**Hand-over after customer visit: miniature extendable desk, 1:12**

The customer supplies collectors and photographers who furnish 1:12 room boxes (one inch to the foot). They want a desk with two working drawers and open shelves. It stands closed as a low cabinet and pulls out into a desk with a knee space. Volume is 5,000 a year. It is a mid-priced collector's item for adults, not a toy.

**Fit**
- Closed, it goes into an alcove 115 mm wide and 46 mm deep, under a sill 52 mm above the floor. Drawer pulls count.
- Pulled out, it takes their chair and seated figure: 35 mm wide, 38 mm high.
- They set any length in between, and sometimes turn the desk round a corner.
- Shelves take books 24 mm tall and flat boxes 10 mm high, 50 g on the shelf in all.
- The room boxes hang on walls, so 60 g at most.

**Use**
- A 200 g ornament may stand anywhere on the top, at any of these lengths, without tipping anything.
- Somebody will lean a finger on the top when it is pulled out: 30 N.
- Somebody will tug a drawer pull: 10 N.
- Empty, the desk and drawers should move with 1 N or less.
- Drawers come right out for dressing. Shut, they sit flush within 1 mm, with no gap over 1.5 mm.

**Look and surroundings**
- It stands beside plain furniture in pale natural wood and is photographed close up. Nothing should show that a full-size piece would hide, such as rails or screws.
- The drawer pulls should stand out dark.
- Heated rooms, 30 to 60 % humidity, no water.

# The design

**What the brief asks of something this small**

The top has two load cases: 200 g anywhere, which is a question of tipping, and 30 N from a finger, which is a question of strength. A drawer pull sees 10 N. Between 30 and 60 % humidity, wood goes from about 6 to 11 % moisture. Beech then moves up to 2 % across the grain and almost nothing along it. That settles the grain directions and the drawer fit.

**Design decisions**

1. **Two loose cases under one long top.** A two-drawer chest stands on the left and an open shelf unit on the right. The shelf unit's top reaches over the chest.
   - A hinged leaf loses. It would have to span at least 35 mm, gives only two lengths, and shows its hinge.
   - A rail between the halves loses too. It would hold them in line and rule out the corner layout.
   - With loose cases, the hand is the guide and floor friction holds the length.

2. **Lengths.** Each case is 51 mm wide. The top is 103 mm long and reaches 52 mm past the inner upright, so closed it stands 1 mm past the chest. Drawn out by 40.5 mm, the desk is 142.5 mm long and the top still overlaps the chest by 11.5 mm. The inner stop is the chest side meeting the upright. There is no outer stop.

3. **The top lies on the chest.** The chest is 43.5 mm high, exactly the height under the top. A top that cleared the chest would leave the shelf unit to balance alone. That unit weighs about 19 g, with its centre of mass some 15 mm inside the inner upright's foot, so 19 × 15 / 53 ≈ 5 g on the tip would tip it. Resting on the chest, the same load goes to the floor. The free end is rounded to 0.5 mm so that it rides on.

4. **Solid beech, 2.5 mm thick.** At full size that is a 30 mm board. Boards of 4 mm would bring a desk of the same outer size to about 65 g, over the limit, and look clumsy. Plywood would show its plies on every front edge. The grain runs upright in the sides and lengthwise in the boards, so heights and widths hold still and all boards move together in depth.

5. **Square housings, 1 mm deep.** Shelf, divider and chest top rest on a ledge as well as on glue, and no fastener shows. The top keeps 1.5 mm over the inner upright, its weakest section.
   - The longest clear span is the 46 mm between the uprights. With 30 N at its worst point, and the inner upright taken as rigid, the moment is 0.19 × 30 × 46 = 262 N·mm.
   - The section modulus is 38 × 1.5² / 6 = 14.3 mm³, which gives 18 MPa. Beech bears about 100 MPa.
   - Housings 1.5 mm deep would leave 1 mm and more than double that stress.

6. **Shelf height.** The shelf's underside is 14.5 mm above the floor. The openings are 12 mm high below it and 26.5 mm above.

7. **Drawers without runners.** Each opening is 46 × 18 mm and each drawer 45.4 × 17.4 mm, so play is 0.6 mm both ways. A drawer front can swell 17.4 × 0.02 = 0.35 mm in height and still run. The drawer is 34 mm deep and stops against the chest back with its front flush.

8. **Wax against wedging.** A drawer pushed at one end of its front wedges once the length left inside is less than friction times width. On dry wood that is 0.4 × 45.4 = 18 mm; waxed, 0.2 × 45.4 = 9 mm. Drawer boxes and their ways are therefore waxed, not lacquered.

9. **Plywood where a panel is glued all round.** The chest back and drawer floors are 2 mm plywood. A solid drawer floor with its grain across the drawer would move 30.5 × 0.02 = 0.6 mm against the sides. The chest back fills the height between top and bottom boards and so squares the case.

10. **Turned brass knobs.** The ball is 2.6 mm across, 31 mm at full size, and stands 3.1 mm out. A 1.4 mm stem is glued into a 1.5 mm hole. Counting only the stem's full-diameter lands, 10 N on 4.8 mm² is 2.1 MPa in the epoxy.

**Making 5,000 a year**

- **Long top, uprights, chest sides, drawer fronts:** routed from planed strip, five tops or ten of the others to a strip, then parted. That is 4,000 loadings a year, against 35,000 for single blanks. Every housing runs out at an edge, so no inside corner keeps the cutter's radius. Left and right are the same piece.
- **Shelf, chest top and both bottoms:** one board, 48 × 38 mm, crosscut against a stop. The divider has the same length but is 34 mm deep.
- **Drawer sides and backs:** plain rectangles crosscut from 2 mm beech strip.
- **Chest back and drawer floors:** ripped and crosscut from plywood sheet.
- **Knobs:** turned from brass rod in one chucking, tumbled, and painted black except for the stem.
- **No laser cutting:** it would darken the pale edges.
- **Bought in:** beech strip, plywood, brass rod, glue, lacquer, black paint and wax. There are no bought components.

**Putting it together**

1. Glue the chest's bottom and divider into one side. Set the back against them from the rear, close the top onto it, add the second side and clamp square.
2. Glue each drawer's sides to its floor, then add front and back.
3. Glue the shelf and bottom into one upright, add the other upright, then lower the long top onto both.
4. Sand joints flush, outer corners round, the chest to the height under the top, and the drawers to their play.
5. Lacquer the cases and drawer fronts, keeping it off the ways and knob holes. Wax the drawer boxes and ways.
6. Glue in the knobs, bare stem in bare hole. Push in the drawers and slide the chest under the top.

**Check against the brief**

- Alcove 115 × 46 × 52 mm: met, 103 × 41.1 × 46 mm with knobs.
- Knee space 35 × 38 mm: met, 40.5 × 43.5 mm.
- Any length, and round a corner: met, as nothing ties the cases together.
- Books 24 mm, boxes 10 mm: met, 26.5 and 12 mm.
- 50 g on the shelf: met; its ends rest on 1 mm ledges, and 0.5 N at mid-span gives 0.5 × 46 / 4 / 39.6 = 0.15 MPa, where beech bears about 100.
- 60 g: met, 48 g.
- 200 g anywhere without tipping: met while the top overlaps the chest, and provided the chest is sanded to height. The worst place is the tip when closed, 1.8 mm outside the chest's rounded edge: 200 × 1.8 = 360 g·mm, held by the shelf unit's 19 × 66 = 1,250.
- 30 N on the top: met, 18 MPa at the groove.
- 10 N on a knob: met by calculation, 2.1 MPa in the glue, against some 10 MPa for epoxy in shear.
- 1 N to move: met for the cases; an empty shelf unit needs about 0.019 × 9.8 × 0.4 = 0.07 N. To be tested for drawers moved by the knob. Missed for a drawer pushed at one end of its front: even waxed, it can wedge while under 9 mm of it is inside.
- Drawers come right out: met, free after 34 mm.
- Flush within 1 mm: met. The case depth can shift 34 × 0.02 = 0.7 mm with humidity.
- Gap up to 1.5 mm: met. Play 0.6, eased edge 0.3 and shrinkage 0.35 make 1.25 mm at worst.
- Pale wood, dark pulls, no hardware showing: met.
- Mid price: not costed. Sanding and finishing by hand will weigh most.

**Trade-offs and remaining risks**

- Pulled past the overlap, the halves part. The bare overhang then tips easily, and with the unit held down, 30 N on its tip gives 30 × 52 / 14.3 = 109 MPa, enough to break it. This stays open: nothing in the model warns of the limit, so the buyer must be asked whether a mark under the top will do or an outer stop is needed.
- Pushed at one end with under 9 mm left inside, even a waxed drawer can wedge. Without wax that starts at 18 mm, so the wax may need renewing. Less friction only shortens this stretch and never ends it, so the buyer must be asked whether 1 N at the knob is enough.
- The drawer boxes have 2 mm walls and rely on glue alone.
- Behind the chest back, the sides stand 2 mm free at only 1.5 mm thick.
- The knobs are small parts, which suits a collector's item only.

**Open points**

- Desk pulled past the overlap: nothing in the model warns of the limit, and the buyer has yet to say whether a mark under the top will do or an outer stop is needed.
- Drawers pushed off centre: the wax in the model that follows shortens the wedging stretch from 18 to 9 mm but does not end it, and the model's release waits for the buyer's answer.

design.py (build123d, millimetres) builds the pieces and their assembly, and ends with product, the parts list, where each made piece names the folder of its shop programs. Its other words: bodies: what moves as one, the first standing still; joins: how the copies of a body hold; joints: a tree, each at 0 in the pose drawn; lifts_off: kept on by its weight, or free to be pulled out; stops: copies that meet at the end of a range; order: each copy with the way it comes from, and how far; show: about six seconds of the product at work; comes_out: pulls right out; carries: the load of its use; yearly: how many are made in a year; spec: the ratings, loads, sizes and flows of such a product.

FILE: design.py
"""Miniature extendable desk, 1:12: a two-drawer chest, and an open shelf unit whose long top slides over it."""
from math import sqrt

from build123d import *


WOOD = "beech"

# Cases
LENGTH = 103
DEPTH = 38
HEIGHT = 46
CASE_W = 51  # chest and shelf unit alike
KNEE = 40.5  # how far the two are drawn apart
BOARD_T = 2.5
THIN_T = 2  # drawer sides and backs
PLY_T = 2  # chest back and drawer floors, of birch plywood that does not move with the seasons
HOUSING = 1  # depth of all grooves and rebates
GLUE = 0.1  # room on each flank of a groove
CORNER_R = 0.8  # outer corners, sanded round after gluing
TIP_R = 0.5  # free end of the long top, sanded round so that it rides onto the chest
SHELF_Z = 14.5  # underside of the shelf
BACK_Y = 34  # inner face of the chest back
CHEST_H = HEIGHT - BOARD_T  # the long top lies on the chest
DIVIDER_Z = (CHEST_H - BOARD_T) / 2
LIP = BOARD_T - HOUSING
SPAN = CASE_W - 2 * LIP

# Drawers
PLAY = 0.6  # in width and in height
EASE = 0.3  # edge round the front, broken by sanding
DRAWER_W = CASE_W - 2 * BOARD_T - PLAY
DRAWER_H = DIVIDER_Z - BOARD_T - PLAY
DRAWER_RUN = BACK_Y - LIP - THIN_T  # shut against the chest back, the front is flush
KNOB_AT = (DRAWER_W / 2, DRAWER_H / 2)
HOLE_D = 1.5  # for the knob's stem

# Knob
BALL_D = 2.6
BALL_Z = 1.8  # its centre, from the drawer front
NECK_D = 1.6
COVE_R = 0.4
FOOT_D = 2.1
STEM_D = HOLE_D - 0.1  # bare brass, with room for epoxy
STEM_L = 2.3  # ends short of the inner face
KEY_D = 1.1  # groove in the stem that the glue fills and locks into
KEY_W = 1
KEY_Z = 0.6  # from the foot to the groove
LEAD_IN = 0.2  # at the stem's end
COVE_X = NECK_D / 2 + COVE_R
COVE_Z = BALL_Z - sqrt((BALL_D / 2 + COVE_R) ** 2 - COVE_X**2)

# Wooden pieces: length along the grain (x), width (y), thickness (z). Housed pieces have their show face at z = 0.
LONG_TOP = (LENGTH, DEPTH, BOARD_T)
UPRIGHT = (HEIGHT - LIP, DEPTH, BOARD_T)
CHEST_SIDE = (CHEST_H, DEPTH, BOARD_T)
BOARD = (SPAN, DEPTH, BOARD_T)
DIVIDER = (SPAN, BACK_Y, BOARD_T)
CHEST_BACK = (SPAN - 2 * GLUE, CHEST_H - 2 * BOARD_T, PLY_T)
DRAWER_FRONT = (DRAWER_W, DRAWER_H, BOARD_T)
DRAWER_SIDE = (DRAWER_RUN, DRAWER_H, THIN_T)
DRAWER_BACK = (DRAWER_W, DRAWER_H, THIN_T)
DRAWER_FLOOR = (DRAWER_W - 2 * THIN_T, DRAWER_RUN, PLY_T)

# Grooves, from flank to flank
UPRIGHT_GROOVE = (CASE_W - BOARD_T - GLUE, CASE_W + GLUE)
SHELF_GROOVE = (SHELF_Z - GLUE, SHELF_Z + BOARD_T + GLUE)
DIVIDER_GROOVE = (DIVIDER_Z - GLUE, DIVIDER_Z + BOARD_T + GLUE)


def cut_housing(along, across):
    """A groove or rebate in the inner face, between two x and two y."""
    with Locations((along[0], across[0], LIP)):
        Box(along[1] - along[0], across[1] - across[0], HOUSING, align=Align.MIN, mode=Mode.SUBTRACT)


def end_edges(part):
    """The two edges across the ends of the show face."""
    return part.edges().filter_by(Axis.Y).group_by(Axis.Z)[0].sort_by(Axis.X)


def plain_panel(size):
    with BuildPart() as panel:
        Box(*size, align=Align.MIN)
    return panel.part


def make_long_top():
    with BuildPart() as top:
        Box(*LONG_TOP, align=Align.MIN)
        cut_housing((0, BOARD_T), (0, DEPTH))  # outer upright
        cut_housing(UPRIGHT_GROOVE, (0, DEPTH))  # inner upright
        fillet(end_edges(top)[0], CORNER_R)
        fillet(top.edges().filter_by(Axis.Y).group_by(Axis.X)[-1], TIP_R)
    return top.part


def make_upright():
    with BuildPart() as upright:
        Box(*UPRIGHT, align=Align.MIN)
        cut_housing((0, BOARD_T), (0, DEPTH))  # bottom
        cut_housing(SHELF_GROOVE, (0, DEPTH))
        fillet(end_edges(upright)[0], CORNER_R)
    return upright.part


def make_chest_side():
    """Alike at both ends, so that one piece serves left and right."""
    with BuildPart() as side:
        Box(*CHEST_SIDE, align=Align.MIN)
        for x in (0, CHEST_H - BOARD_T):  # top and bottom
            cut_housing((x, x + BOARD_T), (0, DEPTH))
        cut_housing(DIVIDER_GROOVE, (0, DEPTH))
        cut_housing((0, CHEST_H), (BACK_Y, DEPTH))  # rebate for the back
        fillet(end_edges(side), CORNER_R)
    return side.part


def make_board():
    """Chest top, chest bottom, shelf, and bottom of the shelf unit."""
    return plain_panel(BOARD)


def make_divider():
    return plain_panel(DIVIDER)


def make_chest_back():
    """Fills the opening from bottom to top, and so squares the case."""
    return plain_panel(CHEST_BACK)


def make_drawer_front():
    with BuildPart() as front:
        Box(*DRAWER_FRONT, align=Align.MIN)
        chamfer(front.faces().sort_by(Axis.Z)[0].edges(), EASE)
        for x in (0, DRAWER_W - THIN_T):  # rebates for the sides
            cut_housing((x, x + THIN_T), (0, DRAWER_H))
        cut_housing((0, DRAWER_W), (0, PLY_T))  # rebate for the floor
        with Locations((*KNOB_AT, BOARD_T)):
            Hole(HOLE_D / 2)
    return front.part


def make_drawer_side():
    return plain_panel(DRAWER_SIDE)


def make_drawer_back():
    return plain_panel(DRAWER_BACK)


def make_drawer_floor():
    return plain_panel(DRAWER_FLOOR)


def make_knob():
    """A ball on a coved neck and a round foot, which bears on z = 0."""
    with BuildPart() as knob:
        with BuildSketch(Plane.XZ):
            Rectangle(FOOT_D / 2, BALL_Z, align=Align.MIN)
            with Locations((0, BALL_Z)):
                Circle(BALL_D / 2)
            with Locations((COVE_X, COVE_Z)):
                Circle(COVE_R, mode=Mode.SUBTRACT)
            Rectangle(STEM_D / 2, STEM_L, align=(Align.MIN, Align.MAX))
            with Locations((KEY_D / 2, -KEY_Z)):
                Rectangle(STEM_D, KEY_W, align=(Align.MIN, Align.MAX), mode=Mode.SUBTRACT)
            split(bisect_by=Plane.YZ)
        revolve(axis=Axis.Z)
        chamfer(knob.faces().sort_by(Axis.Z)[0].edges(), LEAD_IN)
    return knob.part


CHEST_X = -KNEE - CASE_W
DRAWER_Z = (BOARD_T, DIVIDER_Z + BOARD_T)  # lower and upper

if __name__ == "__main__":
    long_top, upright, chest_side = make_long_top(), make_upright(), make_chest_side()
    board, divider, chest_back = make_board(), make_divider(), make_chest_back()
    front, side, back = make_drawer_front(), make_drawer_side(), make_drawer_back()
    floor, knob = make_drawer_floor(), make_knob()
    drawers = [Location((CHEST_X + BOARD_T + PLAY / 2, 0, z)) for z in DRAWER_Z]
    assembly = Compound(children=[
        Location((CHEST_X, 0, CHEST_H), (0, 90, 0)) * chest_side,  # Chest side-1
        Location((-KNEE, 0, 0), (0, -90, 0)) * chest_side,  # Chest side-2
        *[Location((CHEST_X + LIP, 0, z)) * board for z in (0, CHEST_H - BOARD_T)],  # Board
        Location((CHEST_X + LIP, 0, DIVIDER_Z)) * divider,  # Divider-1
        Location((CHEST_X + LIP + GLUE, BACK_Y + PLY_T, BOARD_T), (90, 0, 0)) * chest_back,  # Chest back-1
        Location((0, DEPTH, 0), (180, 90, 0)) * upright,  # Upright-1
        Location((CASE_W, 0, 0), (0, -90, 0)) * upright,  # Upright-2
        *[Location((LIP, 0, z)) * board for z in (0, SHELF_Z)],  # Board
        Location((CASE_W, 0, HEIGHT), (0, 180, 0)) * long_top,  # Long top-1
        *[at * Location((DRAWER_W, 0, 0), (90, 180, 0)) * front for at in drawers],  # Drawer front
        *[at * Location((x, LIP, 0), (90, 90, 0)) * side for at in drawers for x in (0, DRAWER_W - THIN_T)],  # Drawer side
        *[at * Location((0, BACK_Y, 0), (90, 0, 0)) * back for at in drawers],  # Drawer back
        *[at * Location((THIN_T, LIP, 0)) * floor for at in drawers],  # Drawer floor
        *[at * Location((KNOB_AT[0], 0, KNOB_AT[1]), (90, 0, 0)) * knob for at in drawers],  # Knob
    ])


def put(copies, way, travel=10, **more):
    return {"put": copies, "from": way, "travel": travel, **more}


LEFT, RIGHT, FRONT, REAR, ABOVE = [-1, 0, 0], [1, 0, 0], [0, -1, 0], [0, 1, 0], [0, 0, 1]
WOODEN = {**dict.fromkeys(["Long top", "Upright", "Chest side", "Board", "Divider", "Drawer front"], (WOOD, "lacquered")),
          "Chest back": ("plywood", "lacquered"), "Drawer floor": ("plywood", "waxed"),
          "Drawer side": (WOOD, "waxed"), "Drawer back": (WOOD, "waxed")}
# The pieces are glued bare. Each case and drawer is then finished whole, by hand.
FINISHING = [
    {"process": "sand", "grit": [220, 280],
     "where": "joints flush, corners round, chest to the height under the long top, drawers to their play"},
    {"process": "coat", "kind": "varnish", "um": 20,
     "where": "cases and drawer fronts, but not the drawers' ways or the knob holes"},
    {"process": "coat", "kind": "paraffin wax",
     "where": "drawer boxes and their ways, so that a skewed drawer does not wedge"}]
DRAWERS = {name: [f"Drawer floor-{n}", f"Drawer side-{2 * n - 1}", f"Drawer side-{2 * n}",
                  f"Drawer front-{n}", f"Drawer back-{n}", f"Knob-{n}"]
           for n, name in enumerate(("lower drawer", "upper drawer"), 1)}

glued = [(s, b) for s in ("Chest side-1", "Chest side-2") for b in ("Board-1", "Board-2", "Divider-1", "Chest back-1")]
glued += [("Chest back-1", b) for b in ("Board-1", "Board-2", "Divider-1")]
glued += [(u, b) for u in ("Upright-1", "Upright-2") for b in ("Board-3", "Board-4", "Long top-1")]
drawer_steps = []
for name, (base, left, right, face, rear, pull) in DRAWERS.items():
    glued += [(end, wall) for end in (face, rear) for wall in (base, left, right)]
    glued += [(base, left), (base, right), (pull, face)]
    drawer_steps += [
        {"group": name, "steps": [{"put": [base]}, put([left], LEFT), put([right], RIGHT), put([face], FRONT),
                                  put([rear], REAR, then=FINISHING), put([pull], FRONT)]},
        put(["@" + name], FRONT, DEPTH)]

product = {
    "name": "Miniature extendable desk",
    "yearly": 5000,
    "pieces": {
        **{name: {"folder": name.lower().replace(" ", "_"), "material": material, "finish": f"{coat} {material}"}
           for name, (material, coat) in WOODEN.items()},
        "Knob": {"folder": "knob", "material": "brass C360", "finish": "black paint"}},
    "bodies": {
        "chest": ["Chest side-1", "Chest side-2", "Board-1", "Board-2", "Divider-1", "Chest back-1"],
        "shelf unit": ["Long top-1", "Upright-1", "Upright-2", "Board-3", "Board-4"],
        **DRAWERS},
    "joins": [[a, b, "glue"] for a, b in glued],
    "joints": [
        # Both cases stand loose on the floor, and part when drawn out past the overlap.
        {"name": "extend", "type": "slide", "on": "chest", "moves": "shelf unit", "at": [-KNEE, DEPTH / 2, CHEST_H],
         "axis": RIGHT, "range": [-KNEE, LENGTH - CASE_W - KNEE], "comes_out": True, "lifts_off": True},
        *[{"name": name, "type": "slide", "on": "chest", "moves": name, "at": [CHEST_X + CASE_W / 2, 0, z],
           "axis": FRONT, "range": [0, BACK_Y], "comes_out": True} for name, z in zip(DRAWERS, DRAWER_Z)]],
    "stops": [
        {"joint": "extend", "at": -KNEE, "between": ["Upright-1", "Chest side-2"]},
        *[{"joint": name, "at": 0, "between": [f"Drawer back-{n}", "Chest back-1"]} for n, name in enumerate(DRAWERS, 1)]],
    "order": [
        {"put": ["Chest side-1"]},
        put(["Board-1", "Divider-1"], RIGHT),
        put(["Chest back-1"], REAR),
        put(["Board-2"], ABOVE),
        put(["Chest side-2"], RIGHT, then=FINISHING),
        *drawer_steps,
        {"group": "shelf unit", "steps": [{"put": ["Upright-1"]}, put(["Board-3", "Board-4"], RIGHT),
                                          put(["Upright-2"], RIGHT), put(["Long top-1"], ABOVE, then=FINISHING)]},
        put(["@shelf unit"], RIGHT, 20)],
    "show": [
        {"move": {"extend": -KNEE}, "seconds": 1.5},
        {"move": {"extend": 0}, "seconds": 1.5},
        {"move": {"lower drawer": 24}, "seconds": 1},
        {"move": {"upper drawer": 18}, "seconds": 1},
        {"move": {"lower drawer": 0, "upper drawer": 0}, "seconds": 1}],
    "carries": [{"on": ["Long top-1"], "newtons": 2}, {"on": ["Board-4"], "newtons": 0.5}],
    "spec": {"size": [2 * CASE_W + KNEE, DEPTH + BALL_Z + BALL_D / 2, HEIGHT], "grams": 48,
             # A finger pressing on the top, and two fingers pulling a knob
             "loads": [{"on": "Long top-1", "newtons": 30, "way": [0, 0, -1], "at": [-KNEE / 2, DEPTH / 2, HEIGHT]},
                       {"on": "Knob-2", "newtons": 10, "way": FRONT}]},
}
